We fit cameras and scanners into long-range drones for pipeline and coastal patrol operators who have no runway. We need a petrol-electric fixed-wing drone that takes off and lands vertically and cruises on its wing.

1. Volume: 40 aircraft a year.
2. Span: 6 m, to suit the operators' shelters.
3. Payload: up to 30 kg. Our sensor frames have four M6 bolts, 140 mm apart across and 150 mm along. They must go in and out without disturbing anything else.
4. Empty mass: 60 kg.
5. Endurance: 4 hours with 30 kg, 10 hours with 15 kg.
6. Cruise speed: 80 km/h.
7. Lift supply: 89 V nominal, to match our chargers. Hover at 90 kg take-off mass may draw 12.5 kW. We need 4 minutes of hover per flight at the heaviest load.
8. Strength: 3 g in flight with a factor of 1.5 to failure. A 3 g landing on grass or gravel must leave no permanent bend.
9. Transport: by van, no piece longer than 2.8 m. Two people rig it in 30 minutes with hand tools.
10. Weather: outdoors, −10 to 40 °C, sun and rain.
11. Safety: one person must be able to stop both lift and engine without reaching through a rotor's sweep.
12. Cost: €30,000 each to build, complete but without payload.

The maker is a sheet-plastics and machining shop. It can't laminate carbon or glass shells, and it can't heat-treat metal after forming.

---

**What hover and cruise each ask for**

The two flight states need very different power. Level flight at 95 km/h takes about 75 N of thrust, which is 75 × 26.4 = 2.0 kW, or about 3 kW at the shaft. Hover takes four times that, but only for minutes.

An engine that generates all the power loses: hover at full mass needs 16 kW, so it would carry a large generator that idles in cruise. I therefore separate the two. Four electric rotors lift, and a petrol engine drives a pusher propeller.

I set the heaviest take-off at 107 kg. Structure, motors and legs are all sized for that.

**Rotors that must miss the pusher**

Two booms under the wing, 1,012 mm either side of the middle, carry a rotor at each end and run on to the tail. Rotors on arms from the pod would need separate tail booms as well.

The rotors are 48 inches across. At 90 kg each gives 222 N for 12.3 N m at 2,100 rpm. Four take 10.8 kW at the shafts, or about 12.5 kW from the packs. Ideal hover power rises as the diameter falls, so 40-inch rotors would need about 15 kW and miss the limit. Larger ones run out of room, because the rear rotors' inner tips already pass the pusher's circle by only 51 mm. The rotors lean 5° outward, which adds yaw control.

At 107 kg, with the payload forward, each front rotor carries 54% of half the weight. That takes 15.8 N m of the motor's steady 18 N m. At the 22 N m peak a rotor lifts 400 N, 1.4 times what a front one then carries. The motors are bought direct-drive outrunners on two 6002 bearings.

**A wing without laminated shells**

Moulded carbon shells would be lightest, but the shop can't make them, and buying them in means moulds for every panel at 40 aircraft a year. The cost aim decides this: bought stock carbon tubes carry the loads, and thin formed plastic gives the shape.

The worst tube is the main joiner, 45.8 × 41 mm. At 4.5 g half the lift is 107 × 9.81 × 4.5 / 2 = 2.36 kN, about 1.0 m outside the root. Less about 0.6 kN m for the weight of wing and boom, that leaves 1.75 kN m. Over 3,375 mm³ it gives 520 MPa, against about 750. Aluminium tubes of this size would stretch the skins nearly three times as much, and I expect them to wrinkle.

The skins are 0.5 mm ASA on a 3 mm foam liner with a 0.3 mm cloth inside. Plain 2 mm sheet would weigh about 10 kg over the wing's 4.6 m² of skin. The 0.5 mm sheet weighs about 2.5 kg.

The heavily loaded ribs are 7075 aluminium, and the light ones are plywood. Each boom hangs from a 20 mm milled rib by two M8 bolts. With one rotor at 400 N and the other stopped, the boom tube sees 400 × 0.877 = 351 N m over 1,849 mm³, or 190 MPa.

**Tail and control surfaces**

An inverted V joins the two booms with two moving surfaces. A tailplane with two fins would need three. Ailerons and ruddervators are all sawn from one extruded hollow ASA profile, so one die serves four surfaces.

An aileron at full throw and 95 km/h needs about 427 Pa × 0.085² × 1.6 m × 0.25 = 1.2 N m. The servo gives 3.2 N m at peak and 1.1 N m steadily, so full throw is for short manoeuvres. A ruddervator is half as long and needs less. One hinge bracket locates each surface, and the others leave 2.5 mm each way for heat.

**Engine, fuel and pod**

The bought 170 cc flat twin turns the pusher at up to 5,000 rpm with 13.3 N m. At 95 km/h I expect 180 N of thrust, which leaves a climb of about 2.5 m/s. Rubber bushes hold the engine on a 9 mm plywood firewall. Two longerons and two keels take its load past the thin shell.

The rotomoulded tank holds 25 litres. It sits near the balance point, so burning fuel shifts the trim little. The payload bolts down just ahead of it, with all four bolts under the hatch's opening.

**Legs that bend cold**

At 3 g a front leg takes 107 × 9.81 × 3 × 0.63 / 2 = 990 N, on an arm of 315 mm from its outer bolts. Across the bolt holes, 8 mm plate sees 390 MPa. 6061 yields at 275, so the legs are 7075-T6 at 500. The shop can't harden it afterwards, so it is bent hard, on an 80 mm inside radius that stretches the outer fibre by 4.8%.

**How the rest is made**

Pod, wing, tail and boom shells are vacuum-formed and routed, with 3° of draft on the half bodies. Curved covers, tail elbows and sockets are printed in nylon, because tools for these shapes wouldn't pay at 40 a year. Frames and flat ribs are laser-cut. Hubs, lugs and motor mounts are milled.

**Power and stopping**

Four 12-cell packs form two series pairs: 89 V and 17 Ah. Lift current runs in 16 mm² leads through the wing roots to a fuse block in each wing, then in 10 mm² to the motor controllers. Keyed plugs part the leads at each joint. Hoses pass the frames near the light leads. In a shared hole a chafed lead could start a fire, so each fuel hose has holes of its own, lined with rubber grommets. In the firewall, intumescent mastic fills the room left round hose and leads, to keep an engine fire from the tank.

A two-pole stop switch on the nose opens the lift contactor and the ignition together. It is reached from ahead, outside the rotors' discs. A guarded switch on the hand-held transmitter cuts both by radio. Its receiver has a lead of its own to the two circuits' latches, so it works even if the autopilot's program hangs. It needs a live link and the autopilot's 5 V supply, so the switch on the nose stays.

**Building and rigging**

The frames, tank and trays are built as a skeleton and closed into the pod's shells. Wings and booms are built separately. In the field the inner wings slide on the joiners and take two lock pins each. The booms bolt on and plug in through a cover under the wing. The outer wings slide in and take one screw each, and the tail takes two pins. Belly covers reach the filler hoses and the engine's mount bolts. The tank itself stays in for life.

**Check against the brief**

- **Volume:** not shown. The processes suit 40 a year, but the shop's hours per aircraft have to be worked out. The extruded profile suits it least, as a year takes only about 195 m.
- **Span:** met, 6.0 m.
- **Payload:** mass and bolts met, 30 kg with 8 kg of fuel, on four M6 nuts at 140 × 150 mm. Payload and fuel share 38 kg, so 30 kg with a full tank isn't flyable. To reach the bolts, only the hatch comes off. An antenna on it would have to be unplugged each time, which the brief rules out, so the whip stands behind it on the fixed shell. That is 130 mm from the satellite receiver, whose reception while the radio sends is to be tested. The view down is missed, as the belly has no window for a camera. Floor and belly need one under the sensors, and the front legs' mounting, which crosses there, must move clear of it. Its frame also props the floor, so bearers beside the window must carry the payload instead. Where the legs then stand, and what section the bearers need, has to be worked out.
- **Empty mass:** missed. I estimate 66 kg, and about 69 kg with wiring. That is the price of formed skins and metal ribs. Will the buyer accept 69 kg?
- **Endurance:** to be tested. At 1.5 kg/h, 8 kg lasts 5 hours and a full tank 12.
- **Cruise:** missed at full mass, where the wing needs about 95 km/h. 80 km/h is for lighter loads, up to 107 × (80/95)² = 76 kg, 7 kg above empty. Flying 80 km/h at full mass needs at least 41% more wing, which would push the empty mass past 69 kg. Will the buyer take 95 km/h instead?
- **Lift supply:** 89 V met. Hover power of 12.5 kW is right at the limit and is to be tested, and so is hover time: 17 Ah × 0.8 / 180 A = 4.5 minutes. That is for warm packs. What they give at −10 °C is still to be worked out, as 12% less misses the 4 minutes.
- **Strength:** to be tested. The tubes hold on paper. The legs' 390 MPa leaves out that they spread under load, which lengthens the arm, and that one foot may land first. Both need a sum against the 500 MPa, and thicker plate if they exceed it. The plywood floor under the payload needs a load test. The pod's thin walls may dimple elastically before 3 g, so I must also work out whether the pod still carries 4.5 g once they do.
- **Transport:** met. The longest piece is a boom, at 2.46 m with its rotors turned across. Rigging time is to be tested.
- **Weather:** to be tested. The hatch and the top cover have seals, and the pod and booms drain.
- **Stopping:** met, with one switch for both circuits. The arm reaches in between the two front discs, which are 0.8 m apart. A stumble could put it in a rotor, so the guarded switch on the transmitter cuts both circuits from beyond the discs.
- **Cost:** not costed. Stock tubes, formed skins and the shared profile serve it, but parts and labour must be priced against the €30,000.

One more weak spot remains: the balance point moves about 110 mm between empty and full payload, which is a wide range. Whether the ruddervators can trim its forward end needs a sum. If they can't, the packs or the payload must move aft.

**Next**

The camera's window, with its bearers and the front legs' new place, isn't in the model below yet. It, the sums still open above and the buyer's two answers must come before the model's release.

design.py (build123d, millimetres) builds the pieces and their assembly, and ends with product, the parts list, where each made piece names the folder of its shop programs. Its other words: bodies: what moves as one, the first standing still; joins: how the copies of a body hold; joints: a tree, each at 0 in the pose drawn; loops: pins that close a linkage; cables: drawn only; order: each copy with the way it comes from, and how far; show: about six seconds of the product at work; carries: the load of its use; yearly: how many are made in a year; spec: the ratings, loads, sizes and flows of such a product; drives: what moves each axis; tools: tool points with their payload; balances: it walks, flies, swims or balances. Part 1 of 6:

FILE: design.py
"""Gasoline-electric VTOL fixed-wing drone: pod, tapered wing, two lift booms, inverted-V tail and pusher.
x runs to port, y aft and z up; the feet stand on z = 0."""

import math
from bisect import bisect
from functools import cache
from itertools import accumulate

from build123d import *


BOND, BUTT_GAP = 0.15, 0.08  # glue line; what each shell gives to it where two meet edge to edge
FIT = 0.2  # play of a tab in its slot
DRAFT = 3
SKIRTS = {"pod": 8, "boom": 3}  # a half body reaches this far past its parting
POD_WALL, BOOM_WALL, SKIN = 1.4, 0.65, 0.5
THIN_PLY, PLY, THICK_PLY = 3, 4, 6
RIB_PLATE, RIB_RIM, RIB_STRUT, WINDOW_R = 4, 5, 6, 4  # the aluminium ribs that carry the wing's joints, and their windows
LINER, CLOTH, LINER_FROM, LINER_PLAY = 3, 0.3, 0.04, 1.5  # thicknesses; the share of the chord at which they begin; room in a rib's notch
LINING = LINER + BOND + CLOTH
PACKER, PACKERS = (120, 16), {"Thin packer": 5, "Middle packer": 6, "Thick packer": 7}  # pads of the core that tie the flat lower skins to the spars
STRIP, NOSE_LAP = 0.8, 12  # rigid strips back the seams of wing, tail and booms; their reach behind a leading edge
TAPE, SEAM_LAP, BELLY_TAPE = 0.3, 8, (50, 520)  # glass tapes back the pod's seams; lap on each half; width and top z

# Stock roll-wrapped tubes of high-modulus carbon, 190 GPa along the tube: outside and inside diameter. Those that go into another are sold ground to size
CARBON_TUBES = {"main": (50, 46), "main joiner": (46, 41), "rear": (25, 23), "rear joiner": (23, 20), "outer sleeve": (38, 35), "outer spar": (35, 30), "tip spar": (30, 28), "boom": (50, 48), "tail": (48, 46)}
GROUND_TUBES, GROUND, CARBON_DENSITY = ("main joiner", "rear joiner", "outer spar", "tip spar", "tail"), 0.2, 1.55
MAIN_TUBE, MAIN_JOINER, REAR_TUBE, REAR_JOINER, OUTER_SLEEVE, OUTER_SPAR, TIP_SPAR, BOOM_TUBE, TAIL_TUBE = (
    (d - less, (d - less - inner) / 2) for name, (d, inner) in CARBON_TUBES.items() for less in [GROUND * (name in GROUND_TUBES)])  # outside diameter and wall
TAIL_SPAR, TAIL_JOINER, DOWEL_TUBE = REAR_TUBE, (25, 4), (12.7, 0.9)  # joiner and dowels are aluminium
LEAD_IN, END_PLAY = 0.6, 0.8  # chamfer on a tube that slides; room at each end of a joiner
SPRING_PIN, SPRING_PINS = 5, {"Short spring pin": 28, "Long spring pin": 60}  # ISO 8752: diameter and lengths

# Pod rows: y, half width at the chine, depth to z, height to z, flat of the belly, flat of the top, fullness below and above
POD_ROWS = [
    (-1050, 5, 484, 492, 0, 0, 2, 2), (-1041, 30, 464, 513, 0, 0, 2, 2), (-1015, 66, 436, 545, 0, 0, 2, 1.9),
    (-970, 105, 406, 582, 0, 0, 2.1, 1.9), (-900, 146, 376, 622, 10, 0, 2.1, 1.9), (-800, 184, 353, 662, 30, 0, 2.2, 2),
    (-650, 215, 338, 699, 60, 0, 2.3, 2), (-450, 233, 333, 724, 90, 0, 2.4, 2.1), (-280, 238, 333, 734, 105, 0, 2.4, 2.1),
    (-50, 236, 333, 734, 105, 0, 2.4, 2.2), (200, 224, 333, 722, 105, 0, 2.4, 2.2), (450, 206, 333, 698, 105, 0, 2.4, 2.2),
    (650, 188, 333, 670, 105, 0, 2.4, 2.2), (750, 174, 350, 652, 70, 0, 2.4, 2.2), (830, 148, 386, 628, 35, 0, 2.3, 2.2), (880, 128, 412, 610, 15, 0, 2.3, 2.2)]
POD_END, BELLY_Z, CROWN_Z = 815, 333, 732.2  # nothing inside reaches above the crown
BUTT_YS = {1: -480, -1: -52}  # the upper and the lower half are each formed in two lengths that meet here
CHINE_NOSE, CHINE_TAIL = [(-1120, 485), (-830, 498)], (900, 500)  # the chine runs from here into the wing's chord line and out again
CHINE_JOINS, CHINE_BLENDS = (-185, 610), (900, 500, 200)
# Wing root fairing: x, reach ahead of and behind the root chord, growth of the upper and lower surface
FAIRING_ROWS = [(310, 0, 0, 1, 1), (280, 0, 0, 1, 1), (265, 2, 2, 1.04, 1.1), (235, 16, 9, 1.13, 1.45), (200, 40, 28, 1.27, 2.1), (160, 56, 45, 1.36, 2.7), (100, 60, 50, 1.25, 2.9)]
# Hatch and cover in plan, port half: x, y, corner radius
HATCH = [(95, -903, 110), (186, -800, 220), (227, -480, 1500), (220, -104, 35)]
HATCH_SILL = [(100, -915, 115), (191, -802, 225), (231, -480, 1500), (224, -92, 38)]
HATCH_WAY = [(91, -891, 105), (181, -797, 215), (221, -480, 1500), (213, -150, 35), (86, -150, 10), (86, -112, 10)]  # open over the payload, between the fasteners
COVER = [(116, -12, 40), (116, 308, 40)]
COVER_WAY = [(104, 0, 28), (104, 125, 14), (74, 150, 14), (74, 186, 14), (104, 211, 14), (104, 296, 28)]
SEAM, SILL_LAP, SILL_WIDES, SIDE_SILL = 0.8, 9, (280, 330), ((-640, 209), (-320, 223))
FASTENERS = {"hatch": (100, -128), "cover": (92, 168)}
LATCH_AT, LATCH_SCREWS, KEEPER_SCREWS = (179, -782), ((24, 0), (34, 0)), ((-16, -4), (-16, 4))  # screws: down from the seam, and aft
WHIP_Y, RECEIVER_Y, STUB_YS, PITOT_Z, PITOT_Y, PITOT_D = -35, 95, (-950, 768), 477, (-1142, -940), 8
LANYARD_ATS = ((-70, 440), (640, 545))  # y and z on the pod's side
# On the starboard side, y and z. Stop and arming switch are reached from ahead of the nose, outside the rotors' discs
SWITCH_ATS, FILLER_AT = {"Stop switch": (-890, 455), "Arming switch": (-840, 455), "Ignition switch": (700, 470)}, (430, 470)
SEAL_SQUEEZE, CHINE_TAPE_YS = 0.3, {"front": (-950, -185), "rear": (612, 798)}

# Frames and floors
NOSE_FRAME_Y, BAY_FRAME_YS, LEG_YS, TANK_FRAME_YS, FIREWALL = -960, (-780, -520), (-230, 600), (BUTT_YS[-1], 326), 9
FLOOR_Z, TANK_FLOOR_Z, TRAY_Z = 420, 356, 660
FRAME_POCKET, FRAME_POCKET_Z, FRAME_WEB = (330, 150, 40), 520, 2  # the front tank frame is routed down to a web: width, height and corner radius
PAYLOAD_Y, PAYLOAD_BOLTS = -205, (140, 150)  # over the front legs, and all under the hatch's opening
FLOOR = [(85, -885), (145, -740), (145, -55)]
TENON, TENON_X, ARM_Z, ARM_HIGH, ARM_TENON = 30, 60, 631, 44, 24
DOUBLER, DOUBLER_XS, DOUBLER_FOOT_Z = 3, (170, 200), 560  # the plates on the arms of the tank frames
FEED_WAY, HARNESS_WAY, TANK_WAY, HOSE_WAY = (150, 632, 32), (60, 630, 28), (60, 646, 14), (70, 590, 16)  # x, z and diameter of the ways for leads
THROTTLE_WAY = (-20, 600)  # the throttle's lead passes the firewall here, away from the fuel hose
BAY_FEED_WAY, BAY_LEAD_WAY = (188, 505, 32), (188, 560, 24)  # these lead past the payload
VENT_AT, DRAIN_YS, DRAIN = (60, 400), (-800, -540, -400, LEG_YS[0], -140, 80, 290, 400, LEG_YS[1], 651), 6  # each bay drains through the belly
# Hand holes in the belly, to the filler and its hoses, and to the engine's mount bolts, their bushes and the ignition switch: y, width, length
BELLY_WINDOWS, BELLY_LAP = {"Filler cover": (480, 150, 110), "Mount cover": (728, 130, 124)}, 8
COVER_PLAY = {"Filler cover": 0.05, "Mount cover": FIT}  # the belly is flat under the first and curved under the second

# Legs
LEG_PLATE, LEG_ROOT_X, LEG_KNEE_X, LEG_ANKLE_X, LEG_TOE_X = 8, 44, 150, 366, 426
LEG_BEND = 10 * LEG_PLATE  # inside radius of knee and ankle, wide enough for hard 7075 plate to take it cold
LEG_THIN, LEG_LAND = 4.5, 5  # the shank's inner face is milled to a taper: thickness at the ankle, and what stays uncut below the knee
LEG_WIDE, FOOT_WIDE, TOE_R, LEG_BOLTS = 88, 60, 20, [(x, y) for x in (56, 96) for y in (-26, 26)]
HARDPOINT, HARDPOINT_Z = (212, 88, 20), BELLY_Z + POD_WALL + 0.1
LEG_SPACER = (14, 6.4, 2)  # these stand in holes of the belly, so that the leg bolts clamp metal only
LEG_TOP = HARDPOINT_Z - LEG_SPACER[2]
HARDPOINT_END, HARDPOINT_RAILS, HARDPOINT_R = 16, (16, 8), 6  # width of its ends, and of its rails over and between the legs
LEG_THREAD, KEEL_THREAD, KEEL_BOLT_Y = 14, 11, 37
KEEL, KEEL_Z, KEEL_HIGH, KEEL_END, KEEL_TENON = 3, 337, 36, 24, 16
LONGERON, LONGERON_AT, LONGERON_THREAD, WASHER = (10, 2.5), (45, 602), 20, (18, 6.4, 1.6)  # tube and its x and z; washer ISO 7093
TENON_Z, FIREWALL_TENON_Z = KEEL_Z + KEEL_HIGH / 2, 430

# Wing, in a frame whose xy plane holds the chord
SPAN, ROOT_X, JOINT_X, TIP_X = 6000, 286, 1290, 2900
ROOT_LEAD, TRAIL_Y, SWEEP, INCIDENCE, DROOP, WING_Z = -105, 530, 6.7, 1.6, 0.8, 623
WING_FOIL, TAIL_FOIL, TRAIL_EDGE = (0.13, 0.03), (0.125, 0), 0.6  # thickness and camber; half the trailing edge
JOINT_GAP = 0.6
# The tip curls up on an arc: x where that begins, its radius and angle, and the height of the tip's edge
CURL_X, CURL_R, CURL_ANGLE, TIP_RISE = 2927, 68, 70, 64
# Its rows: run along the curl, leading edge behind the panel's, thickness, camber, half the trailing edge
TIP_ROWS = [(0, 0, *WING_FOIL, TRAIL_EDGE), (10, 1.2, 0.129, 0.03, 0.6), (40, 4.8, 0.116, 0.027, 0.7), (70, 9, 0.078, 0.018, 0.9), (95, 16, 0.045, 0.01, 1), (114, 28, 0.028, 0.006, 1.1), (128, 46, 0.019, 0.004, 1.1),
            (140, 76, 0.014, 0.003, 1.1)]
TIP_LAP, TIP_BACKS = 0.012, (TRAIL_Y - 1, TRAIL_Y - 3)  # the upper skin runs on over the curl, let in flush this share of the chord behind the nose; y at which it ends, and the core under it
TIP_SPIGOT, TIP_SOLID, PRINT_WALL = 14, 7, 1.5  # the tip is solid where it is thinner than the second
MAIN_SPAR, REAR_SPAR, JOINER_HALF = (140, 11.5), (350, 14), (700, 540)  # y and z
HUB_R, HUB_LONG, HUB_PIN_Y, HUB_EAR = 30, 24, 38, 13
ROOT_TRUSS, STUB_TRUSS = (186, 186, 256, 296, 332), (170, 174, 244, 306, 312)  # y of the joints of these ribs' struts
OUTER_SPAR_AT, DOWEL_AT, SPAR_SWEEP = (215, 10), (400, 11), 3.4
OUTER_SPAR_END, TIP_SPAR_XS = 1860, (1760, 2710)
INNER_RIB_XS, SLEEVE_RIB_X, COLLAR_X = (530, 770), 1036, 1080  # the lock screw passes the outer spar near its end, where it is hardly bent
OUTER_RIB_XS, SERVO_RIB_X, HINGE_RIB_XS = (1480, 1780, 2080, 2700), 2385, (1480, 2080, 2700)
PIN_X, PINS, PIN_D, PIN_GRIP = 268, ((-22, 49), (435, 30)), 6, 25  # y, and z of the shoulder
TONGUE, TIE_BAR, TIE_WAIST, BUSH_D, BUSH_HIGH = (20, 5), (20, 3), 12, 12, 16.5
EYE_Y, EYE_Z, EYE_R, EYE_PLATE = 118, 82, 13, 3
POWER_PLUG_AT, POWER_PLUG, SIGNAL_PLUG_AT, SIGNAL_PLUG_D, PLUG_LONG, PLUG_PLAY = (45, 11), (60, 22), (292, 14), 14, 22, 0.3
BOOM_BOLTS = ((67, 653, 60), (386, 636, 45))  # y, z of the head's seat, length
BOOM_RIB, LUG_TOP, DROP_WAY = 20, 606, (977, 20, 22, 44)
JUNCTION, JUNCTION_XS, JUNCTION_SOCKETS, JUNCTION_COVER_AT = (70, 28), (764, 814), (-26, -13, 0, 13, 26), (830, POWER_PLUG_AT[0])

# Control surfaces and their servos
FLAP_CHORD, FLAP_R, FLAP_WALL, FLAP_GAP, HINGE_Z, SHROUD, WEB_AHEAD = 85, 12, 0.8, 3, 8, 6, 15
HINGE_WIRE, LUG_PLATE, HORN_BACK, HORN_TOP, BRACKET_R = 3, 5, 26, 11, 6
NOTCH, FREE_NOTCH, SET_SCREW, WIRE_WAY = 5.3, 10, (2.5, 8), 4  # one bracket locates a surface; at the others it may grow by 2.5, which takes 60 K
ARM, LINK, BALL_Z, BALL_WIDE, ROD_END = 32, 110, 19, 6, 21
SERVO_CASE, SERVO_SHIFT, SERVO_DOWN, SERVO_UP, SERVO_EARS, SERVO_HOLES = (40.4, 20), -10.1, 26.7, 10, (54.5, 2.5), (49.5, 10)  # standard servo
HORN_Z = BALL_Z - BALL_WIDE / 2 - LUG_PLATE / 2  # along the servo's shaft
SERVO_WINDOW, SERVO_COVER, COVER_SCREWS, COVER_SHIFT = (84, 76), (112, 90, 1.2), (98, 56), 8
AILERON_THROW, TAIL_THROW, THROTTLE_THROW = 20, 25, 75

# Booms, about the tube's axis. Rows as for the pod
BOOM_X, BOOM_Z, CANT, ROTOR_YS, BOOM_END = 1012, 562, 5, (-825, 1130), 1385
BOOM_ROWS = [
    (-944, 6, -3, 3, 0, 0, 2, 2), (-938, 34, -13, 13, 10, 14, 2, 2), (-918, 64, -24, 23, 26, 38, 2, 2.2), (-880, 94, -33, 28, 48, 70, 2.1, 2.4),
    (-825, 108, -36, 28, 60, 86, 2.2, 2.4), (-775, 96, -36, 28, 52, 75, 2.2, 2.4), (-720, 68, -36, 28, 32, 50, 2.2, 2.4), (-665, 58, -36, 28, 24, 42, 2.2, 2.4),
    (-455, 58, -36, 28, 24, 42, 2.2, 2.4), (-260, 58, -37, 28, 22, 42, 2.2, 2.4), (-150, 58, -38, 31, 22, 42, 2.2, 2.4), (-80, 58, -39, 40, 22, 42, 2.2, 2.5), (-20, 58, -39, 56, 22, 42, 2.2, 2.6),
    (10, 58, -40, 58, 22, 42, 2.2, 2.6), (100, 58, -40, 41, 22, 42, 2.2, 2.6), (200, 58, -40, 42, 22, 42, 2.2, 2.6), (400, 58, -40, 49, 22, 42, 2.2, 2.6),
    (470, 58, -40, 49, 22, 42, 2.2, 2.6), (530, 58, -39, 44, 22, 42, 2.2, 2.5), (620, 58, -38, 32, 22, 42, 2.2, 2.4),
    (760, 58, -36, 28, 24, 42, 2.2, 2.4), (985, 58, -36, 28, 24, 42, 2.2, 2.4), (1030, 69, -36, 28, 32, 50, 2.2, 2.4), (1080, 96, -36, 28, 52, 75, 2.2, 2.4),
    (1130, 108, -36, 28, 60, 86, 2.2, 2.4), (1185, 93, -35, 28, 48, 70, 2.2, 2.4), (1245, 56, -33, 29, 18, 30, 2.1, 2.2), (1310, 37, -31, 30, 4, 5, 2, 2),
    (1400, 32, -30, 30, 3, 3, 2, 2)]
BOOM_TUBE_YS, TAIL_TUBE_YS, TAIL_PIN_Y, TAIL_LEAD_Y = (-862, 1520), (1370, 1960), 1480, 1215
BOOM_STRIP_YS = (-905, 1380)
SADDLE_YS, SADDLE_GAP, SADDLE_R = (-260, -40, 540, 760), 0.5, 4  # the boom's top sweeps up to the wing and lies level under it, with this gap and this radius at its rim
TAIL_PIN_GRIP, TAIL_PIN_HOLE = 50, 6.1  # ball lock pin 6 x 50
RING_R, LUG_LONG, LUG_WIDE = 29, 30, 20
MOUNT, MOUNT_TOP, MOTOR_BOLTS = (84, 64, 6), 31, (70, 50)
MOUNT_GAP, MOUNT_GAP_Y, MOUNT_WINDOW = 19, 14.5, (50, 8.5)  # the two gaps between a mount's rings; length and corner radius of their windows in its flange
ESC, ESC_FROM_MOTOR, ESC_SCREWS, CRADLE, CRADLE_WAY = (84, 190, 34), 265, (72, 170), 5, (41, -6, 21)
BOOM_DRAIN, BOOM_DRAIN_X, BOOM_DRAIN_AHEAD, BOOM_SUMP_Y = 8, 22, 12, 50  # the bays between the cradles drain at their rear ends and at the boom's lowest point

# Lift units and propellers. Blade rows: radius, chord, share of it ahead of the axis, pitch angle, thickness
MOTOR_R, MOTOR_HIGH, MOTOR_SHAFT, SPACER, ROTOR_HUB, CLAMP_PLATE, ROTOR_PCD = 90, 66, 15, (44, 20), (52, 18), (46, 3), 32
STACK_Z, STACK, STACK_R, YOKE_RS, TEETH, TOOTH, COIL = 22, 24, 81, (58, 63), 36, 6, (15, 10.4, 3)  # the coil's length, width and end turns
MAGNET_RS, BELL_WALL = (STACK_R + 1, 87.5), 3  # magnets with their steel ring
# Grams by the drawn sizes. Stator: laminations 1060, copper 490, aluminium base 290, bearings 60. Bell: magnets and ring 490, aluminium 370, hollow shaft 90
STATOR_GRAMS, BELL_GRAMS = 1900, 950
ROTOR_BLADE = [(12, 44, 0.5, 0, 0.34), (55, 58, 0.46, 13, 0.24), (110, 100, 0.38, 21, 0.13), (175, 124, 0.35, 19, 0.1), (260, 118, 0.35, 15, 0.09),
               (380, 94, 0.35, 11, 0.09), (500, 64, 0.33, 8, 0.08), (578, 40, 0.25, 7, 0.08), (610, 22, 0.1, 7, 0.08)]
PUSHER_BLADE = [(14, 48, 0.5, 0, 0.5), (60, 54, 0.48, 32, 0.34), (120, 66, 0.45, 28.3, 0.2), (200, 72, 0.42, 17.9, 0.14), (300, 60, 0.42, 12.2, 0.11),
                (382, 40, 0.4, 9.6, 0.1), (419, 16, 0.3, 8.8, 0.1)]
PUSHER_HUB, PUSHER_PLATE, PUSHER_PCD, PUSHER_PILOT = (62, 30), (50, 5), 34, 10
ROTOR_ANGLES, PUSHER_ANGLE = (92, -2, -1, -5), 84  # port front, port rear, starboard front, starboard rear

# Engine, about the crankshaft at its back plate
ENGINE_Y, ENGINE_Z, ENGINE_BOLTS, ENGINE_PLATE, ENGINE_LONG = 885, 520, 90, 8, 270
CYLINDER_YS, CASE_R, CARB_AT, CARB, INTAKE_R, INTAKE_BEND = (125, 105), 46, (62, 152), 44, 16, 30
CYLINDER_X, BARREL_R, FINS, FIN, FIN_PITCH, FIN_SIZES, HEAD_HIGH = 50, 27, 11, 2, 7, (72, 102), 30  # the first is a cylinder's foot
PLUG_X, EXHAUST_AT, EXHAUST_R, EXHAUST_BEND = 168, (88, -52), 12, 15
THROTTLE_PLATE_X, THROTTLE_DIP, THROTTLE_SCREWS = 24, 42, ((142, 55), (166, 55))  # the servo lies on the crankcase, and its rod rises at that angle
GENERATOR_R, GENERATOR_YS = 54, (16, 46)
# Each standoff is bolted through a sleeve and two rubber bushes, so that the engine stays on if the rubber fails
BUFFER, BUFFER_SPIGOT, BUFFER_SLEEVE, BUFFER_PLATE, STANDOFF_FLATS, STANDOFF_THREAD = (25, 10.5), 14, (10, 6.4), 2, 17, 21
STANDOFF = ENGINE_Y - POD_END + 1 - BUFFER[1] - BUFFER_PLATE

# Tail
TAIL_LEAD, TAIL_CHORD, TAIL_Z, TAIL_FLAT, ELBOW_R = 1835, 320, 982, 170, 120
ELBOW_STUB, SOCKET_STUB, SOCKET_R, SOCKET_YS = 45, 60, 29, (1808, 2186)
TAIL_WALL = 1.2  # of the printed elbows and sockets
TAIL_SPAR_Y, TAIL_DOWEL_Y, TAIL_WAY_Y, TAIL_RIB_S, SPAR_SEAT, JOINER_SEAT = 65, 150, 192, 260, 32, 90  # from the leading edge
JOINER_SCREW_X, JOINER_SCREW_Z, SEAT_WEB = 45, -16, (2.5, 36.6)
POWDER_WAY, NOSE_WAY_Y, WEB_WAY_X = 14, 30, 112  # the holes that the powder leaves an elbow by; where they open the room ahead of its web

# What the pod carries
TANK, TANK_R, TANK_WALL, TANK_STRAP_YS, FILLER_Y, FITTINGS = (320, 360, 240), 40, 3, (30, 200), 258, ((60, 266), (-60, 266))
TANK_PAD, TANK_PAD_X, TANK_PAD_Z = (30, 30, 6), 100, 420  # sponge pads leave the tank 12 to swell in, along and across
BUNG_TUBES, CLUNK, FILTER_STUD = ((-6, 5, 3.5), (5, 8, 6)), (16, 20), 18  # x, outside and bore of the feed and of the filling tube
FILLER_SEAL, FITTING_SEAL, SEAL_LIP = (30, 23.8), (14, 9), 2  # hole and free bore: the 25 and 10 mm stems squeeze them by a fifth
PACK, PACK_Y, PACK_STRAP = (62, 195, 92), -646, 55
PACK_STOP, PACK_ROOM, PACK_PAD, SADDLE_Y = (50, 20), 4, 6, 115  # a sponge pad fills the room at each end of a pack, squeezed by a third
SPARE_PACK, SPARE_PACK_Y, STRAP = (165, 60, 50), -835, (25, 1.5)
BUS_BAR, BUS_YS, BUS_BASE, TERMINAL_XS, BUS_SCREW_X = (150, 12, 6), (-394, -359), (160, 76, 10), (-48, -16, 16, 48), 68
BUS_RIM, BUS_WALL, BUS_LID_SCREW_X, LUG_REACH = 34, 2, 32, 12
BOARD, BOARD_Y, BOARD_HOLES, BOARD_POST = (120, 70, 1.6), 36, (110, 60), 5
BOARD_PORTS = {"supply": (39, -26), "radio": (23, -27), "contactor": (8, -27), "arming": (-4, -27), "lift stop": (-15, -27), "engine stop": (-26, -27), "backup": (-39, -26),
               "port wing": (50, 0), "starboard wing": (-50, 0), "radio stop": (-50, 16), "autopilot": (0, 27), "throttle": (-42, 27), "ignition switch": (-28, 27), "ignition": (38, 27)}
AUTOPILOT, AUTOPILOT_Y, DAMPER = (56, 94, 22), 160, 6
EAR = 3  # thickness of a unit's screw ears
# Bought units with two screw ears: length, width, height, and x, y on the floor
UNITS = {"contactor": ((56, 46, 58), (-75, -460)), "fuse": ((70, 30, 26), (-20, -503)), "converter": ((80, 50, 26), (85, -503)), "radio": ((90, 56, 22), (75, -446)),
         "tap fuse": ((36, 18, 20), (-102, -503)), "equipment fuse": ((40, 22, 20), (0, -766)), "backup converter": ((58, 22, 22), (-80, -766))}
IGNITION, IGNITION_Z, SMALL_UNIT, SMALL_UNIT_YS, FUEL_FILTER_AT = (70, 42, 26), 428, (36, 24, 12), (100, 212), (-100, 535)
CHARGER, CHARGER_AT = (70, 42, 26), (104, 520)  # upright on the firewall

TRAIL_SLOPE = math.tan(math.radians(INCIDENCE))
HINGE_Y, TAIL_HINGE_Y = TRAIL_Y - FLAP_CHORD, TAIL_CHORD - FLAP_CHORD
TAIL_SLOPE = math.degrees(math.atan2(TAIL_Z - BOOM_Z, BOOM_X - TAIL_FLAT))
TAIL_PANEL = math.hypot(TAIL_Z - BOOM_Z, BOOM_X - TAIL_FLAT) - ELBOW_STUB - SOCKET_STUB - 2 * BOND
AILERON_XS = (JOINT_X + FLAP_GAP, TIP_X - FLAP_GAP)
SERVO_X = SERVO_RIB_X + THICK_PLY / 2
TANK_Y = sum(TANK_FRAME_YS) / 2
FIREWALL_Y = POD_END - 1 - FIREWALL / 2
KEEL_X = (HARDPOINT[0] + KEEL) / 2
STUB_RIB_X, ROOT_RIB_X = ROOT_X - JOINT_GAP - RIB_PLATE / 2, ROOT_X + JOINT_GAP + RIB_PLATE / 2
ESC_YS = (ROTOR_YS[0] + ESC_FROM_MOTOR, ROTOR_YS[1] - ESC_FROM_MOTOR)
CRADLE_YS = [y + k * ESC_SCREWS[1] / 2 for y in ESC_YS for k in (-1, 1)]
BOOM_DRAIN_YS = [BOOM_SUMP_Y, *(y - BOOM_DRAIN_AHEAD for y in CRADLE_YS[1:])]
ESC_SEAT = BOOM_ROWS[7][3] + 1
UP, DOWN = (Align.CENTER, Align.CENTER, Align.MIN), (Align.CENTER, Align.CENTER, Align.MAX)

# Frames of the port side
WING = Pos(0, 0, WING_Z) * Rot(-INCIDENCE, 0, 0)
OUTER = WING * Pos(JOINT_X, 0, 0) * Rot(0, DROOP, 0) * Pos(-JOINT_X, 0, 0)
BOOM = Pos(BOOM_X, 0, BOOM_Z) * Rot(0, CANT, 0)
SLOPE = Pos(TAIL_FLAT, TAIL_LEAD, TAIL_Z) * Rot(0, TAIL_SLOPE, 0)
TAIL = SLOPE * Pos(ELBOW_STUB + BOND + TAIL_PANEL / 2, 0, 0)
ENGINE = Pos(0, ENGINE_Y, ENGINE_Z)
SPANWISE, AFT = Plane.YZ.location, Rot(-90, 0, 0)  # turn a piece's z to port, or aft
ACROSS = Plane.XZ.location  # a frame drawn in x and z


# ---------------------------------------------------------------- curved bodies

def blend(rows, share):
    """The row at that share of the way through rows, on curves that never overshoot them."""
    steps = [math.hypot(b[0] - a[0], 2 * max(abs(v - u) for u, v in zip(a[1:4], b[1:4]))) for a, b in zip(rows, rows[1:])]
    rates = [[(v - u) / h for u, v in zip(a, b)] for a, b, h in zip(rows, rows[1:], steps)]
    slopes = [rates[0], *([2 * p * q / (p + q) if p * q > 0 else 0 for p, q in zip(a, b)] for a, b in zip(rates, rates[1:])), rates[-1]]
    run, k = share * sum(steps), 0
    while k < len(steps) - 1 and run > steps[k]:
        run, k = run - steps[k], k + 1
    t, h = run / steps[k], steps[k]
    return [(1 + 2 * t) * (1 - t) ** 2 * a + t * (1 - t) ** 2 * h * p + t * t * (3 - 2 * t) * b + t * t * (t - 1) * h * q
            for a, b, p, q in zip(rows[k], rows[k + 1], slopes[k], slopes[k + 1])]


def solve(rising, low, high):
    """Where a rising function passes zero."""
    for _ in range(36):
        middle = (low + high) / 2
        low, high = (low, middle) if rising(middle) > 0 else (middle, high)
    return middle


CHINE = [*CHINE_NOSE, *((y, WING_Z - y * TRAIL_SLOPE) for y in CHINE_JOINS), CHINE_TAIL]


def chine(y):
    """Height of the pod's chine: straight runs with blended corners."""
    slopes = [(b[1] - a[1]) / (b[0] - a[0]) for a, b in zip(CHINE, CHINE[1:])]
    z = CHINE[0][1] + slopes[0] * (y - CHINE[0][0])
    for (corner, _), before, after, radius in zip(CHINE[1:], slopes, slopes[1:], CHINE_BLENDS):
        half, past = radius * abs(after - before) / 2, y - corner
        z += (after - before) * (past if past > half else max(past + half, 0) ** 2 / (4 * half))
    return z


HULLS = {"pod": (POD_ROWS, chine, 60), "boom": (BOOM_ROWS, lambda y: 0, 73)}  # rows, parting, sections


@cache
def arch(hull, side, share):
    """A hull's section above (side 1) or below its parting, from the port rim to the middle, with the length run along it."""
    rows, parting, _ = HULLS[hull]
    y, wide, bottom, top, flat_bottom, flat_top, full_bottom, full_top = blend(rows, share)
    far, flat, full = (top, flat_top, full_top) if side > 0 else (bottom, flat_bottom, full_bottom)
    base = parting(y) - side * SKIRTS[hull]
    lean, points = math.tan(math.radians(DRAFT)) * abs(far - base), []
    for k in range(241):
        turn = (1 - math.cos(k * math.pi / 240)) * math.pi / 4
        rise = math.sin(turn) ** (2 / full)
        points.append((flat + (wide - flat - lean * rise) * abs(math.cos(turn)) ** (2 / full), y, base + (far - base) * rise))
    points.append((-0.5, y, far))
    headings = [math.atan2(abs(b[2] - a[2]), a[0] - b[0]) for a, b in zip(points, points[1:])]
    corners = [abs(u - v) * wide * 0.6 * (side < 0) for u, v in zip(headings, headings[1:])]  # a flat belly needs close points round its corners
    return points, [0, *accumulate(math.dist(a, b) + corner for a, b, corner in zip(points, points[1:], [*corners, 0]))]


def hull_point(hull, side, share, round_):
    """The point of a hull's skin at that share of its length and of the way round from the rim to the middle."""
    points, run = arch(hull, side, share)
    along = round_ * (run[-1] - 0.5)
    i = min(max(bisect(run, along) - 1, 0), len(run) - 2)
    t = (along - run[i]) / (run[i + 1] - run[i])
    return Vector(*(a + (b - a) * t for a, b in zip(points[i], points[i + 1])))


def hull_normal(hull, side, share, round_):
    lengthwise = hull_point(hull, side, min(share + 0.001, 1), round_) - hull_point(hull, side, max(share - 0.001, 0), round_)
    if round_ == 1:
        return Vector(0, -lengthwise.Z, lengthwise.Y).normalized() * side
    crosswise = hull_point(hull, side, share, min(round_ + 0.01, 1)) - hull_point(hull, side, share, max(round_ - 0.01, 0))
    return lengthwise.cross(crosswise).normalized() * side


def share_at(hull, y):
    return solve(lambda share: blend(HULLS[hull][0], share)[0] - y, 0, 1)


def curve(points):
    return Edge.make_spline([Vector(point) for point in points], parameters=list(range(len(points))))


def closed(points):
    """A curve through the points, closed by a straight line."""
    return Wire([curve(points), Edge.make_line(points[-1], points[0])])


def levelled(point, top):
    """Leans the top of the port boom's section against the boom's cant, the more so the nearer it is to the wing."""
    a, b, c, d = SADDLE_YS
    t = min(max(min((point.Y - a) / (b - a), (d - point.Y) / (d - c)), 0), 1)
    return point + Vector(0, 0, point.X * math.tan(math.radians(CANT)) * t * t * (3 - 2 * t) * max(point.Z, 0) / top)


@cache
def half_hull(hull, side, inset):
    """The solid above or below a hull's parting, inset from its skin."""
    count, sections = HULLS[hull][2], []
    for i in range(count):
        share = i / (count - 1)
        port = [hull_point(hull, side, share, k / 14) - hull_normal(hull, side, share, k / 14) * inset for k in range(15)]
        if i in (0, count - 1):  # the two ends are flat
            port = [Vector(p.X, port[7].Y, p.Z) for p in port]
        points = port + [Vector(-p.X, p.Y, p.Z) for p in port[-2::-1]]
        sections.append(closed([levelled(p, port[-1].Z) for p in points] if (hull, side) == ("boom", 1) else points))
    return Solid.make_loft(sections)


def hull_outline(hull, side, y, thick, inset):
    """x and z of a bulkhead of that thickness at y that keeps the inset from the skin, from the port rim round to starboard."""
    share, port = share_at(hull, y), []
    for k in range(1, 15):
        point, normal = hull_point(hull, side, share, k / 14), hull_normal(hull, side, share, k / 14)
        flat = math.hypot(normal.X, normal.Z)
        back = (inset + abs(normal.Y) * thick / 2) / flat ** 2
        port.append((point.X - normal.X * back, point.Z - normal.Z * back))
    port[-1] = (0, port[-1][1])
    return port + [(-x, z) for x, z in port[-2::-1]]


def seat(side, y, x=None, z=None):
    """A place on the pod's port skin at that x or z: its z points outward, its y aft."""
    share = share_at("pod", y)
    miss = (lambda p: x - p.X) if z is None else (lambda p: side * (p.Z - z))
    round_ = 1 if x == 0 else solve(lambda r: miss(hull_point("pod", side, share, r)), 0, 1)
    normal = hull_normal("pod", side, share, round_)
    return Plane(hull_point("pod", side, share, round_), Vector(0, 1, 0).cross(normal), normal).location


def under(height, x, y):
    """A place on a lower surface whose z is height(x, y): its own z points down."""
    along, aft = (Vector(u, v, height(x + u, y + v) - height(x, y)) for u, v in ((1, 0), (0, 1)))
    return Plane((x, y, height(x, y)), along + aft, aft.cross(along)).location


def lead_y(x):
    return ROOT_LEAD + (x - ROOT_X) * math.tan(math.radians(SWEEP))


def foil_height(chord, foil, side, u, edge=TRAIL_EDGE):
    """NACA four-digit thickness on a parabolic camber line, at the share u of the chord."""
    half = 5 * foil[0] * (0.2969 * u ** 0.5 - 0.126 * u - 0.3516 * u ** 2 + 0.2843 * u ** 3 - 0.1036 * u ** 4)
    return chord * (4 * foil[1] * u * (1 - u) + side * half) + side * edge * u


def foil_side(lead, chord, foil, side, inset=0, end=None, grow=1, edge=TRAIL_EDGE):
    """y and z of one surface of an aerofoil from its nose to the trailing edge, or to y = end."""
    last = 1 if end is None else (end - lead) / chord
    points = [(lead + inset, 0)]
    for k in range(1, 19):
        u = last * (1 - math.cos(k * math.pi / 36))
        high, ahead, behind = (foil_height(chord, foil, side, v, edge / grow) * grow for v in (u, u * 0.999, u * 1.001))
        turn = math.atan2(behind - ahead, chord * u * 0.002)
        points.append((lead + u * chord + side * inset * math.sin(turn), high - side * inset * math.cos(turn)))
    return points


def foil_loop(lead, chord, foil, inset=0, end=None):
    return foil_side(lead, chord, foil, -1, inset, end)[:0:-1] + foil_side(lead, chord, foil, 1, inset, end)


def foil_face(place, lead, chord, foil, inset=0, end=None):
    return Face(closed([(place * Pos(y, z)).position for y, z in foil_loop(lead, chord, foil, inset, end)]))


def half_foil(x, points, side):
    """One surface of an aerofoil as a section at x, bevelled at its end and closed a little past its chord line."""
    row = [Vector(x, y, z) for y, z in points]
    under = -side * (SKIRTS["pod"] + 3)
    base = Wire.make_polygon([row[-1], Vector(x, row[-1].Y + 1.5 * abs(row[-1].Z - under), under), Vector(x, row[0].Y - 0.3, under), row[0]], close=False)
    return Wire([curve(row), *base.edges()])


def wing_body(x0, x1, side, inset):
    """The wing above or below its chord plane between two stations, run out past the trailing edge."""
    return Solid.make_loft([half_foil(x, foil_side(lead_y(x), TRAIL_Y - lead_y(x), WING_FOIL, side, inset, TRAIL_Y + 8), side) for x in (x0, x1)])


def tail_body(half, side, inset):
    return Solid.make_loft([half_foil(x, foil_side(0, TAIL_CHORD, TAIL_FOIL, side, inset, TAIL_HINGE_Y + 10), side) for x in (-half, half)])


def root_fairings(side, inset):
    sections = []
    for k in range(25):
        x, ahead, behind, upper, lower = blend(FAIRING_ROWS, k / 24)
        lead = lead_y(ROOT_X) - ahead
        sections.append(half_foil(x, foil_side(lead, TRAIL_Y + behind - lead, WING_FOIL, side, inset, TRAIL_Y + behind - 1.5 * POD_WALL - inset / 3, upper if side > 0 else lower, POD_WALL + BOND), side))
    fairing = WING * Solid.make_loft(sections)
    return fairing, fairing.mirror(Plane.YZ)


@cache
def pod_body(side, inset):
    """The pod's upper or lower half with its two wing root fairings."""
    return half_hull("pod", side, inset).fuse(*root_fairings(side, inset))


def beyond_chine(side, half_wide, front, back):
    """The room above or below the chine, less half a glue line."""
    line = [(y, chine(y) + side * BUTT_GAP) for y in (front + (back - front) * k / 120 for k in range(121))]
    with BuildPart() as room:
        with BuildSketch(Plane.YZ):
            with BuildLine():
                Spline(*line)
                Polyline(line[-1], (back, WING_Z + side * 400), (front, WING_Z + side * 400), line[0])
            make_face()
        extrude(amount=half_wide, both=True)
    return room.part


@cache
def pod_skin(side, inset=0):
    """A layer of the pod's wall, before any opening is cut."""
    with BuildPart() as skin:
        add(pod_body(side, inset))
        add(beyond_chine(side, ROOT_X - JOINT_GAP, CHINE[0][0], POD_END), mode=Mode.INTERSECT)
        add(pod_body(side, inset + POD_WALL), mode=Mode.SUBTRACT)
    return skin.part


def plan(corners, grow=0):
    """A symmetric outline from its port corners, each with its radius."""
    both = [*corners, *((-x, y, r) for x, y, r in corners[::-1])]
    with BuildSketch() as outline:
        Polygon(*((x, y) for x, y, _ in both), align=None)
        for x, y, radius in both:
            fillet(outline.vertices().sort_by_distance((x, y, 0))[0], radius)
        if grow:
            offset(amount=grow)
    return outline.sketch


def rectangle(x, y, wide, long, radius):
    with BuildSketch() as outline:
        with Locations((x, y)):
            RectangleRounded(wide, long, radius)
    return outline.sketch


def grid(wide, long):
    return [(i * wide / 2, j * long / 2) for i in (1, -1) for j in (1, -1)]


def ring_of(pcd, count=6):
    return [(pcd / 2 * math.cos(k * math.tau / count), pcd / 2 * math.sin(k * math.tau / count)) for k in range(count)]


def other(place, flip="x"):
    """The mirrored place on the other side, for a piece that is symmetric along its own x, y or z."""
    plane = Plane(place)
    origin, x, z = (Vector(-v.X, v.Y, v.Z) for v in (plane.origin, plane.x_dir, plane.z_dir))
    return Plane(origin, -x if flip == "x" else x, -z if flip == "z" else z).location


def pair(*places, flip="x"):
    """The port places, then the starboard ones."""
    return [*places, *(other(place, flip) for place in places)]


def bore_at(place, d, deep=9):
    """A hole through a thin wall at a seat."""
    return Solid.make_cylinder(d / 2, 2 * deep, Plane(place * Pos(0, 0, -deep)))


def on_skin(place, *shift):
    """The seat of the pod's upper skin under a point shifted from a place."""
    point = (place * Pos(*shift)).position
    return seat(1, point.Y, z=point.Z)


# Seats on the pod's skin
LATCH = seat(1, LATCH_AT[1], x=LATCH_AT[0])
LATCH_BASE = on_skin(LATCH, (LATCH_SCREWS[0][0] + LATCH_SCREWS[1][0]) / 2, 0)
KEEPER = on_skin(LATCH, KEEPER_SCREWS[0][0], 0)
LATCH_PITCH = LATCH_SCREWS[1][0] - LATCH_SCREWS[0][0]
LATCH_HOLES = [LATCH_BASE * Pos(k * LATCH_PITCH / 2, 0) for k in (-1, 1)]
KEEPER_HOLES = [KEEPER * Pos(0, y) for _, y in KEEPER_SCREWS]
FASTENER_SEATS = {lid: pair(seat(1, y, x=x)) for lid, (x, y) in FASTENERS.items()}
WHIP, RECEIVER, STUBS = seat(1, WHIP_Y, x=0), seat(1, RECEIVER_Y, x=0), [seat(1, y, x=0) for y in STUB_YS]
SWITCHES = {name: other(seat(-1, y, z=z)) for name, (y, z) in SWITCH_ATS.items()}
FILLER = other(seat(-1, FILLER_AT[0], z=FILLER_AT[1]))
LANYARD_SEATS = pair(*(seat(-1, y, z=z) for y, z in LANYARD_ATS))

LEG_SEATS = [pair(*(Pos(x, y + v, LEG_TOP) * Rot(180, 0, 0) for x, v in LEG_BOLTS)) for y in LEG_YS]
PIN_SEATS = pair(*(WING * Pos(PIN_X, y, z) for y, z in PINS))
EYE_X = STUB_RIB_X - (RIB_PLATE + EYE_PLATE) / 2
EYE_SLOT = (EYE_X, EYE_Y + 2, 5, 2 * EYE_R + 8, 2.4)
VENT_SEAT = Pos(*VENT_AT, BELLY_Z) * Rot(180, 0, 0)
DRAINS = {way: [(seat(-1, y, x=0), DRAIN) for y in DRAIN_YS if way * (y - BUTT_YS[-1]) > 0] for way in (-1, 1)}
COVER_HOLES = {name: pair(*(seat(-1, y + k * (long / 2 - BELLY_LAP), x=wide / 2 + BELLY_LAP) for k in (-1, 1))) for name, (y, wide, long) in BELLY_WINDOWS.items()}
BELLY_SEATS = [place for seats in COVER_HOLES.values() for place in seats]
GROMMET_HOLE, FILLER_HOLE = 12, 16.5
STUD_HOLE, SWITCH_HOLE, M3_HOLE, M4_HOLE, M5_HOLE, M6_HOLE, M8_HOLE, M8_SEAT, PILOT, BIG_PILOT = 6.5, 12.5, 3.4, 4.5, 5.5, 6.6, 9, 14, 2.2, 2.8
# Holes through the shells: place and diameter
SHELL_HOLES = {
    "front upper": [(STUBS[0], STUD_HOLE), *((place, M3_HOLE) for place in pair(*LATCH_HOLES))],
    "rear upper": [(STUBS[1], STUD_HOLE), (WHIP, STUD_HOLE), *((place, BUSH_D + FIT) for place in PIN_SEATS)],
    "front lower": [*((SWITCHES[name], SWITCH_HOLE) for name in ("Stop switch", "Arming switch")), (Pos(0, POD_ROWS[0][0] + 2, PITOT_Z) * Rot(90, 0, 0), PITOT_D + FIT),
                    *((place, M3_HOLE) for place in LANYARD_SEATS[::2]), *((place, LEG_SPACER[0] + 0.5) for place in LEG_SEATS[0]), *DRAINS[-1]],
    "rear lower": [*((place, M3_HOLE) for place in LANYARD_SEATS[1::2] + BELLY_SEATS), *((place, LEG_SPACER[0] + 0.5) for place in LEG_SEATS[1]),
                   (VENT_SEAT, GROMMET_HOLE), (SWITCHES["Ignition switch"], SWITCH_HOLE), (FILLER, FILLER_HOLE), *DRAINS[1]],
    "hatch": [*((place, M3_HOLE) for place in pair(*KEEPER_HOLES)), *((place, M5_HOLE) for place in FASTENER_SEATS["hatch"])],
    "cover": [(RECEIVER, STUD_HOLE), *((place, M5_HOLE) for place in FASTENER_SEATS["cover"])],
    "hatch sill": [(place, M5_HOLE) for place in FASTENER_SEATS["hatch"]],
    "cover sill": [(place, M5_HOLE) for place in FASTENER_SEATS["cover"]]}


def shell_holes(shell):
    return [bore_at(place, d) for place, d in SHELL_HOLES[shell]]


def upper_windows():
    return [plan(HATCH, SEAM / 2), plan(COVER, SEAM / 2), rectangle(*EYE_SLOT), rectangle(-EYE_X, *EYE_SLOT[1:])]


def belly_windows():
    return [rectangle(0, *window, 20) for window in BELLY_WINDOWS.values()]


# ---------------------------------------------------------------- pod shells

def pod_shell(name, side, way, windows=()):
    """The length of the pod's upper or lower half that lies ahead of (way -1) or behind its butt joint."""
    with BuildPart() as shell:
        add(pod_skin(side))
        split(bisect_by=Plane((0, BUTT_YS[side] + way * BUTT_GAP, 0), z_dir=(0, way, 0)))
        for window in windows:
            extrude(window, amount=2 * WING_Z, dir=(0, 0, 1), mode=Mode.SUBTRACT)
        add(shell_holes(name), mode=Mode.SUBTRACT)
    return shell.part


def make_front_upper_shell():
    return pod_shell("front upper", 1, -1, upper_windows()[:1])


def make_rear_upper_shell():
    return pod_shell("rear upper", 1, 1, upper_windows())


def make_front_lower_shell():
    return pod_shell("front lower", -1, -1)


def make_rear_lower_shell():
    return pod_shell("rear lower", -1, 1, belly_windows())


def belly_cover(name):
    """Outline of a cover that is screwed on the belly over a hand hole."""
    y, wide, long = BELLY_WINDOWS[name]
    return rectangle(0, y, wide + 4 * BELLY_LAP, long + 2 * BELLY_LAP, 14)


def make_filler_cover():
    with BuildSketch() as outline:
        add(belly_cover("Filler cover"))
        add(holes([(place.position.X, place.position.Y) for place in COVER_HOLES["Filler cover"]], M3_HOLE), mode=Mode.SUBTRACT)
    return plate(outline.sketch, POD_WALL)


def make_mount_cover():
    with BuildPart() as cover:
        extrude(belly_cover("Mount cover"), amount=FLOOR_Z, dir=(0, 0, 1))
        add(half_hull("pod", -1, -FIT - POD_WALL), mode=Mode.INTERSECT)
        add(half_hull("pod", -1, -FIT), mode=Mode.SUBTRACT)
        add([bore_at(place, M3_HOLE) for place in COVER_HOLES["Mount cover"]], mode=Mode.SUBTRACT)
    return cover.part


def lid(name, outline, inset=0, opening=None):
    """A hatch, its seal or the sill under it, trimmed out of the pod's top."""
    with BuildPart() as piece:
        add(pod_skin(1, inset))
        extrude(outline, amount=2 * WING_Z, dir=(0, 0, 1), mode=Mode.INTERSECT)
        if opening:
            extrude(opening, amount=2 * WING_Z, dir=(0, 0, 1), mode=Mode.SUBTRACT)
        if name in SHELL_HOLES:
            add(shell_holes(name), mode=Mode.SUBTRACT)
    return piece.part


def make_hatch():
    return lid("hatch", plan(HATCH, -SEAM / 2))


def make_top_cover():
    return lid("cover", plan(COVER, -SEAM / 2))


def lid_seal(corners):
    """A sponge strip round a lid's edge that closes the seam, drawn at its free thickness."""
    return lid("seal", plan(corners, SEAM / 2 + SEAL_SQUEEZE), opening=plan(corners, -SEAM / 2))


def make_hatch_seal():
    return lid_seal(HATCH)


def make_cover_seal():
    return lid_seal(COVER)


def end_sill(y, wide):
    """The hatch lies on it at one end."""
    return lid("hatch sill", plan(HATCH_SILL) & rectangle(0, y, wide, 200, 1), POD_WALL + BOND, plan(HATCH_WAY))


def make_front_sill():
    return end_sill(HATCH[0][1], SILL_WIDES[0])


def make_rear_sill():
    return split(end_sill(HATCH[-1][1], SILL_WIDES[1]), Plane.XY.offset(CROWN_Z), Keep.BOTTOM)


def side_sill(hand):
    """Laps the butt joint of the upper half, and guides the side of the hatch."""
    seam = [(y, seat(1, y, x=x).position.Z) for y, x in SIDE_SILL]
    with BuildPart() as sill:
        add(pod_skin(1, POD_WALL + BOND))
        with BuildSketch(Plane.YZ):
            Polygon(*((y, chine(y) + SILL_LAP) for y, _ in seam), *((y, z + 2 * SILL_LAP) for y, z in seam[::-1]), align=None)
        extrude(amount=hand * ROOT_X, mode=Mode.INTERSECT)
    return sill.part


def make_port_sill():
    return side_sill(1)


def make_starboard_sill():
    return side_sill(-1)


def make_cover_sill():
    return lid("cover sill", plan(COVER, SILL_LAP), POD_WALL + BOND, plan(COVER_WAY))


# ---------------------------------------------------------------- pod frames and floors

def frame_face(y, thick, inset=POD_WALL + 0.1, whole=True):
    """The pod's section at y, in x and z; only what lies below the chine unless whole. At the belly's butt joint it stands on the tape."""
    lower = hull_outline("pod", -1, y, thick, inset + (TAPE + BOND) * (y == BUTT_YS[-1]))
    upper = hull_outline("pod", 1, y, thick, inset)[::-1]
    with BuildSketch() as face:
        with BuildLine():
            add(curve(lower))
            if whole:
                Line(lower[-1], upper[0])
                add(curve(upper))
            Line(upper[-1] if whole else lower[-1], lower[0])
        make_face()
    return face.sketch


def plate(outline, thick):
    """A flat piece, with its middle plane at z = 0."""
    with BuildPart() as piece:
        extrude(outline, amount=thick / 2, both=True)
    return piece.part


def holes(points, d):
    with BuildSketch() as cut:
        with Locations(*points):
            Circle(d / 2)
    return cut.sketch


def slots(points, wide, high, turn=0):
    with BuildSketch() as cut:
        with Locations(*points):
            Rectangle(wide, high, turn)
    return cut.sketch


def sides(x, y):
    return [(x, y), (-x, y)]


def keel_slots(thick=THICK_PLY, z=TENON_Z):
    """Take the tenons at the ends of two keels. They lie against the inner walls; glue fills what the laser must cut wider."""
    wide = 0.75 * thick
    return slots(sides(KEEL_X + (wide - KEEL - FIT) / 2, z), wide, KEEL_TENON + FIT)


def gear_notch():
    """Sets a leg frame astride its hardpoint and the two keels."""
    return [slots([(0, HARDPOINT_Z)], 2 * KEEL_X, 2 * HARDPOINT[2]), slots(sides(KEEL_X, KEEL_Z), KEEL + FIT, 2 * KEEL_HIGH)]


def bay_frame(y, thick, openings=()):
    """An open frame that carries the floor on two tenons."""
    half = FLOOR[-1][0] + 5
    with BuildSketch() as frame:
        add(frame_face(y, thick, whole=False))
        add(rectangle(0, FLOOR_Z + 150, 2 * (half if y > FLOOR[1][1] else half - 15), 300, 4), mode=Mode.SUBTRACT)
        add(slots(sides(TENON_X, FLOOR_Z), TENON, 2 * PLY))
        with Locations(*sides(52, FLOOR_Z - 34)):
            SlotOverall(70 if y > FLOOR[1][1] else 50, 26, mode=Mode.SUBTRACT)
        for opening in openings:
            add(opening, mode=Mode.SUBTRACT)
    return plate(frame.sketch, thick)


def make_nose_frame():
    with BuildSketch() as frame:
        add(frame_face(NOSE_FRAME_Y, PLY))
        add(holes([(0, PITOT_Z)], PITOT_D + FIT), mode=Mode.SUBTRACT)
        add(holes(sides(52, PITOT_Z + 8), 60), mode=Mode.SUBTRACT)
        add(holes([(0, PITOT_Z + 70)], 44), mode=Mode.SUBTRACT)
    return plate(frame.sketch, PLY)


def make_battery_frame():
    return bay_frame(BAY_FRAME_YS[0], PLY)


def make_middle_frame():
    return bay_frame(BAY_FRAME_YS[1], THICK_PLY, [keel_slots()])


def make_front_leg_frame():
    return bay_frame(LEG_YS[0], THICK_PLY, [*gear_notch(), *(holes(sides(x, z), d) for x, z, d in (BAY_FEED_WAY, BAY_LEAD_WAY))])


def tank_frame(y, front):
    """A main frame: its arms carry the stub ribs, its slots the floors and the tray.
    The front one walls the tank off from the packs and the lift circuit; the ways through it are sealed round their leads with mastic."""
    ways = sides(*HARNESS_WAY[:2]) if front else [*sides(*TANK_WAY[:2]), (0, TANK_WAY[1])]
    with BuildSketch() as frame:
        add(frame_face(y, THICK_PLY))
        add(slots([(0, ARM_Z)], 2 * STUB_RIB_X - RIB_PLATE, ARM_HIGH))
        add(slots([(0, ARM_Z)], 2 * STUB_RIB_X + RIB_PLATE, ARM_TENON))
        add(slots([(0, CROWN_Z + 5)], ROOT_X, 10), mode=Mode.SUBTRACT)
        if not front:
            add([rectangle(0, 510, 300, 140, 40), holes(sides(*LONGERON_AT), M6_HOLE)], mode=Mode.SUBTRACT)
        for z in [TANK_FLOOR_Z, TRAY_Z] + [FLOOR_Z] * front:
            add(slots(sides(TENON_X, z + (PLY + FIT) / 2), TENON + FIT, PLY + 2 * FIT), mode=Mode.SUBTRACT)
        add(keel_slots(), mode=Mode.SUBTRACT)
        add(holes(sides(*FEED_WAY[:2]), FEED_WAY[2]), mode=Mode.SUBTRACT)
        add(holes(ways, (HARNESS_WAY if front else TANK_WAY)[2]), mode=Mode.SUBTRACT)
        add(rectangle(0, TRAY_Z + 28, 90, 22, 10), mode=Mode.SUBTRACT)
    return plate(frame.sketch, THICK_PLY)


def frame_pocket():
    return rectangle(0, FRAME_POCKET_Z, *FRAME_POCKET)


def make_front_tank_frame():
    with BuildPart() as frame:
        add(tank_frame(TANK_FRAME_YS[0], True))
        extrude(frame_pocket().moved(Pos(0, 0, FRAME_WEB - THICK_PLY / 2)), amount=THICK_PLY, mode=Mode.SUBTRACT)
    return frame.part


def make_rear_tank_frame():
    return tank_frame(TANK_FRAME_YS[1], False)


def make_arm_doubler():
    """Bonded on a tank frame's arm, it takes the pod's weight into the stub rib."""
    (inner, outer), shoulder, low, high = DOUBLER_XS, STUB_RIB_X - RIB_PLATE / 2, ARM_Z - ARM_HIGH / 2, ARM_Z + ARM_HIGH / 2
    with BuildSketch() as doubler:
        Polygon((inner, DOUBLER_FOOT_Z), (outer, DOUBLER_FOOT_Z), (outer, low), (shoulder, low), (shoulder, high), (inner, high), align=None)
        fillet(doubler.vertices().filter_by(lambda corner: corner.X < shoulder - 1), 10)
        add(slots([(STUB_RIB_X, ARM_Z)], RIB_PLATE, ARM_TENON))
        add(holes([(shoulder - 22 - 30 * k, ARM_Z) for k in range(3)], 20), mode=Mode.SUBTRACT)
    return plate(doubler.sketch, DOUBLER)


def make_rear_leg_frame():
    with BuildSketch() as frame:
        add(frame_face(LEG_YS[1], THICK_PLY))
        add(rectangle(0, 520, 290, 250, 80), mode=Mode.SUBTRACT)
        add(gear_notch(), mode=Mode.SUBTRACT)
    return plate(frame.sketch, THICK_PLY)


def ear_holes(size):
    return sides(size[0] / 2 + 6, 0)


def make_firewall():
    with BuildSketch() as wall:
        add(frame_face(FIREWALL_Y, FIREWALL))
        add(holes([(x, ENGINE_Z + z) for x, z in grid(ENGINE_BOLTS, ENGINE_BOLTS)], BUFFER_SPIGOT), mode=Mode.SUBTRACT)
        add(keel_slots(FIREWALL, FIREWALL_TENON_Z), mode=Mode.SUBTRACT)
        add(holes([FUEL_FILTER_AT, *sides(*LONGERON_AT)], M6_HOLE), mode=Mode.SUBTRACT)
        add(holes([*sides(*HOSE_WAY[:2]), THROTTLE_WAY], HOSE_WAY[2]), mode=Mode.SUBTRACT)
        add(holes([(x, IGNITION_Z) for x, _ in ear_holes(IGNITION)], PILOT), mode=Mode.SUBTRACT)
        add(holes([(CHARGER_AT[0], CHARGER_AT[1] + z) for z, _ in ear_holes(CHARGER)], PILOT), mode=Mode.SUBTRACT)
    return plate(wall.sketch, FIREWALL)


def unit_holes(name):
    size, (x, y) = UNITS[name]
    return [(x + u, y + v) for u, v in ear_holes(size)]


# Each stop has its pack toward -y
PACK_STOPS = [*(Pos(0, PACK_Y) * Rot(0, 0, turn) * Pos(k * PACK[0], (PACK[1] + THICK_PLY) / 2 + PACK_ROOM) for turn in (0, 180) for k in (-1, 1)),
              *(Pos(0, SPARE_PACK_Y) * Rot(0, 0, turn) * Pos(0, (SPARE_PACK[0] + THICK_PLY) / 2 + PACK_ROOM) for turn in (90, 270))]


def make_pack_stop():
    """Stands in a slot of the floor, off the end of a battery pack."""
    with BuildSketch() as stop:
        Rectangle(*PACK_STOP, align=(Align.CENTER, Align.MIN))
        chamfer(stop.vertices().group_by(Axis.Y)[-1], 1)
        Rectangle(TENON, PLY, align=(Align.CENTER, Align.MAX))
    return plate(stop.sketch, THICK_PLY)


def make_pack_pad():
    """A wedge of sponge on a stop's face, drawn at its free thickness; its slope leads the pack in."""
    wide, high = PACK_STOP
    with BuildPart() as pad:
        with BuildSketch(Plane.YZ):
            Polygon((0, 0), (0, high), (-1, high), (-PACK_PAD, high / 2), (-PACK_PAD, 0), align=None)
        extrude(amount=wide / 2, both=True)
    return pad.part
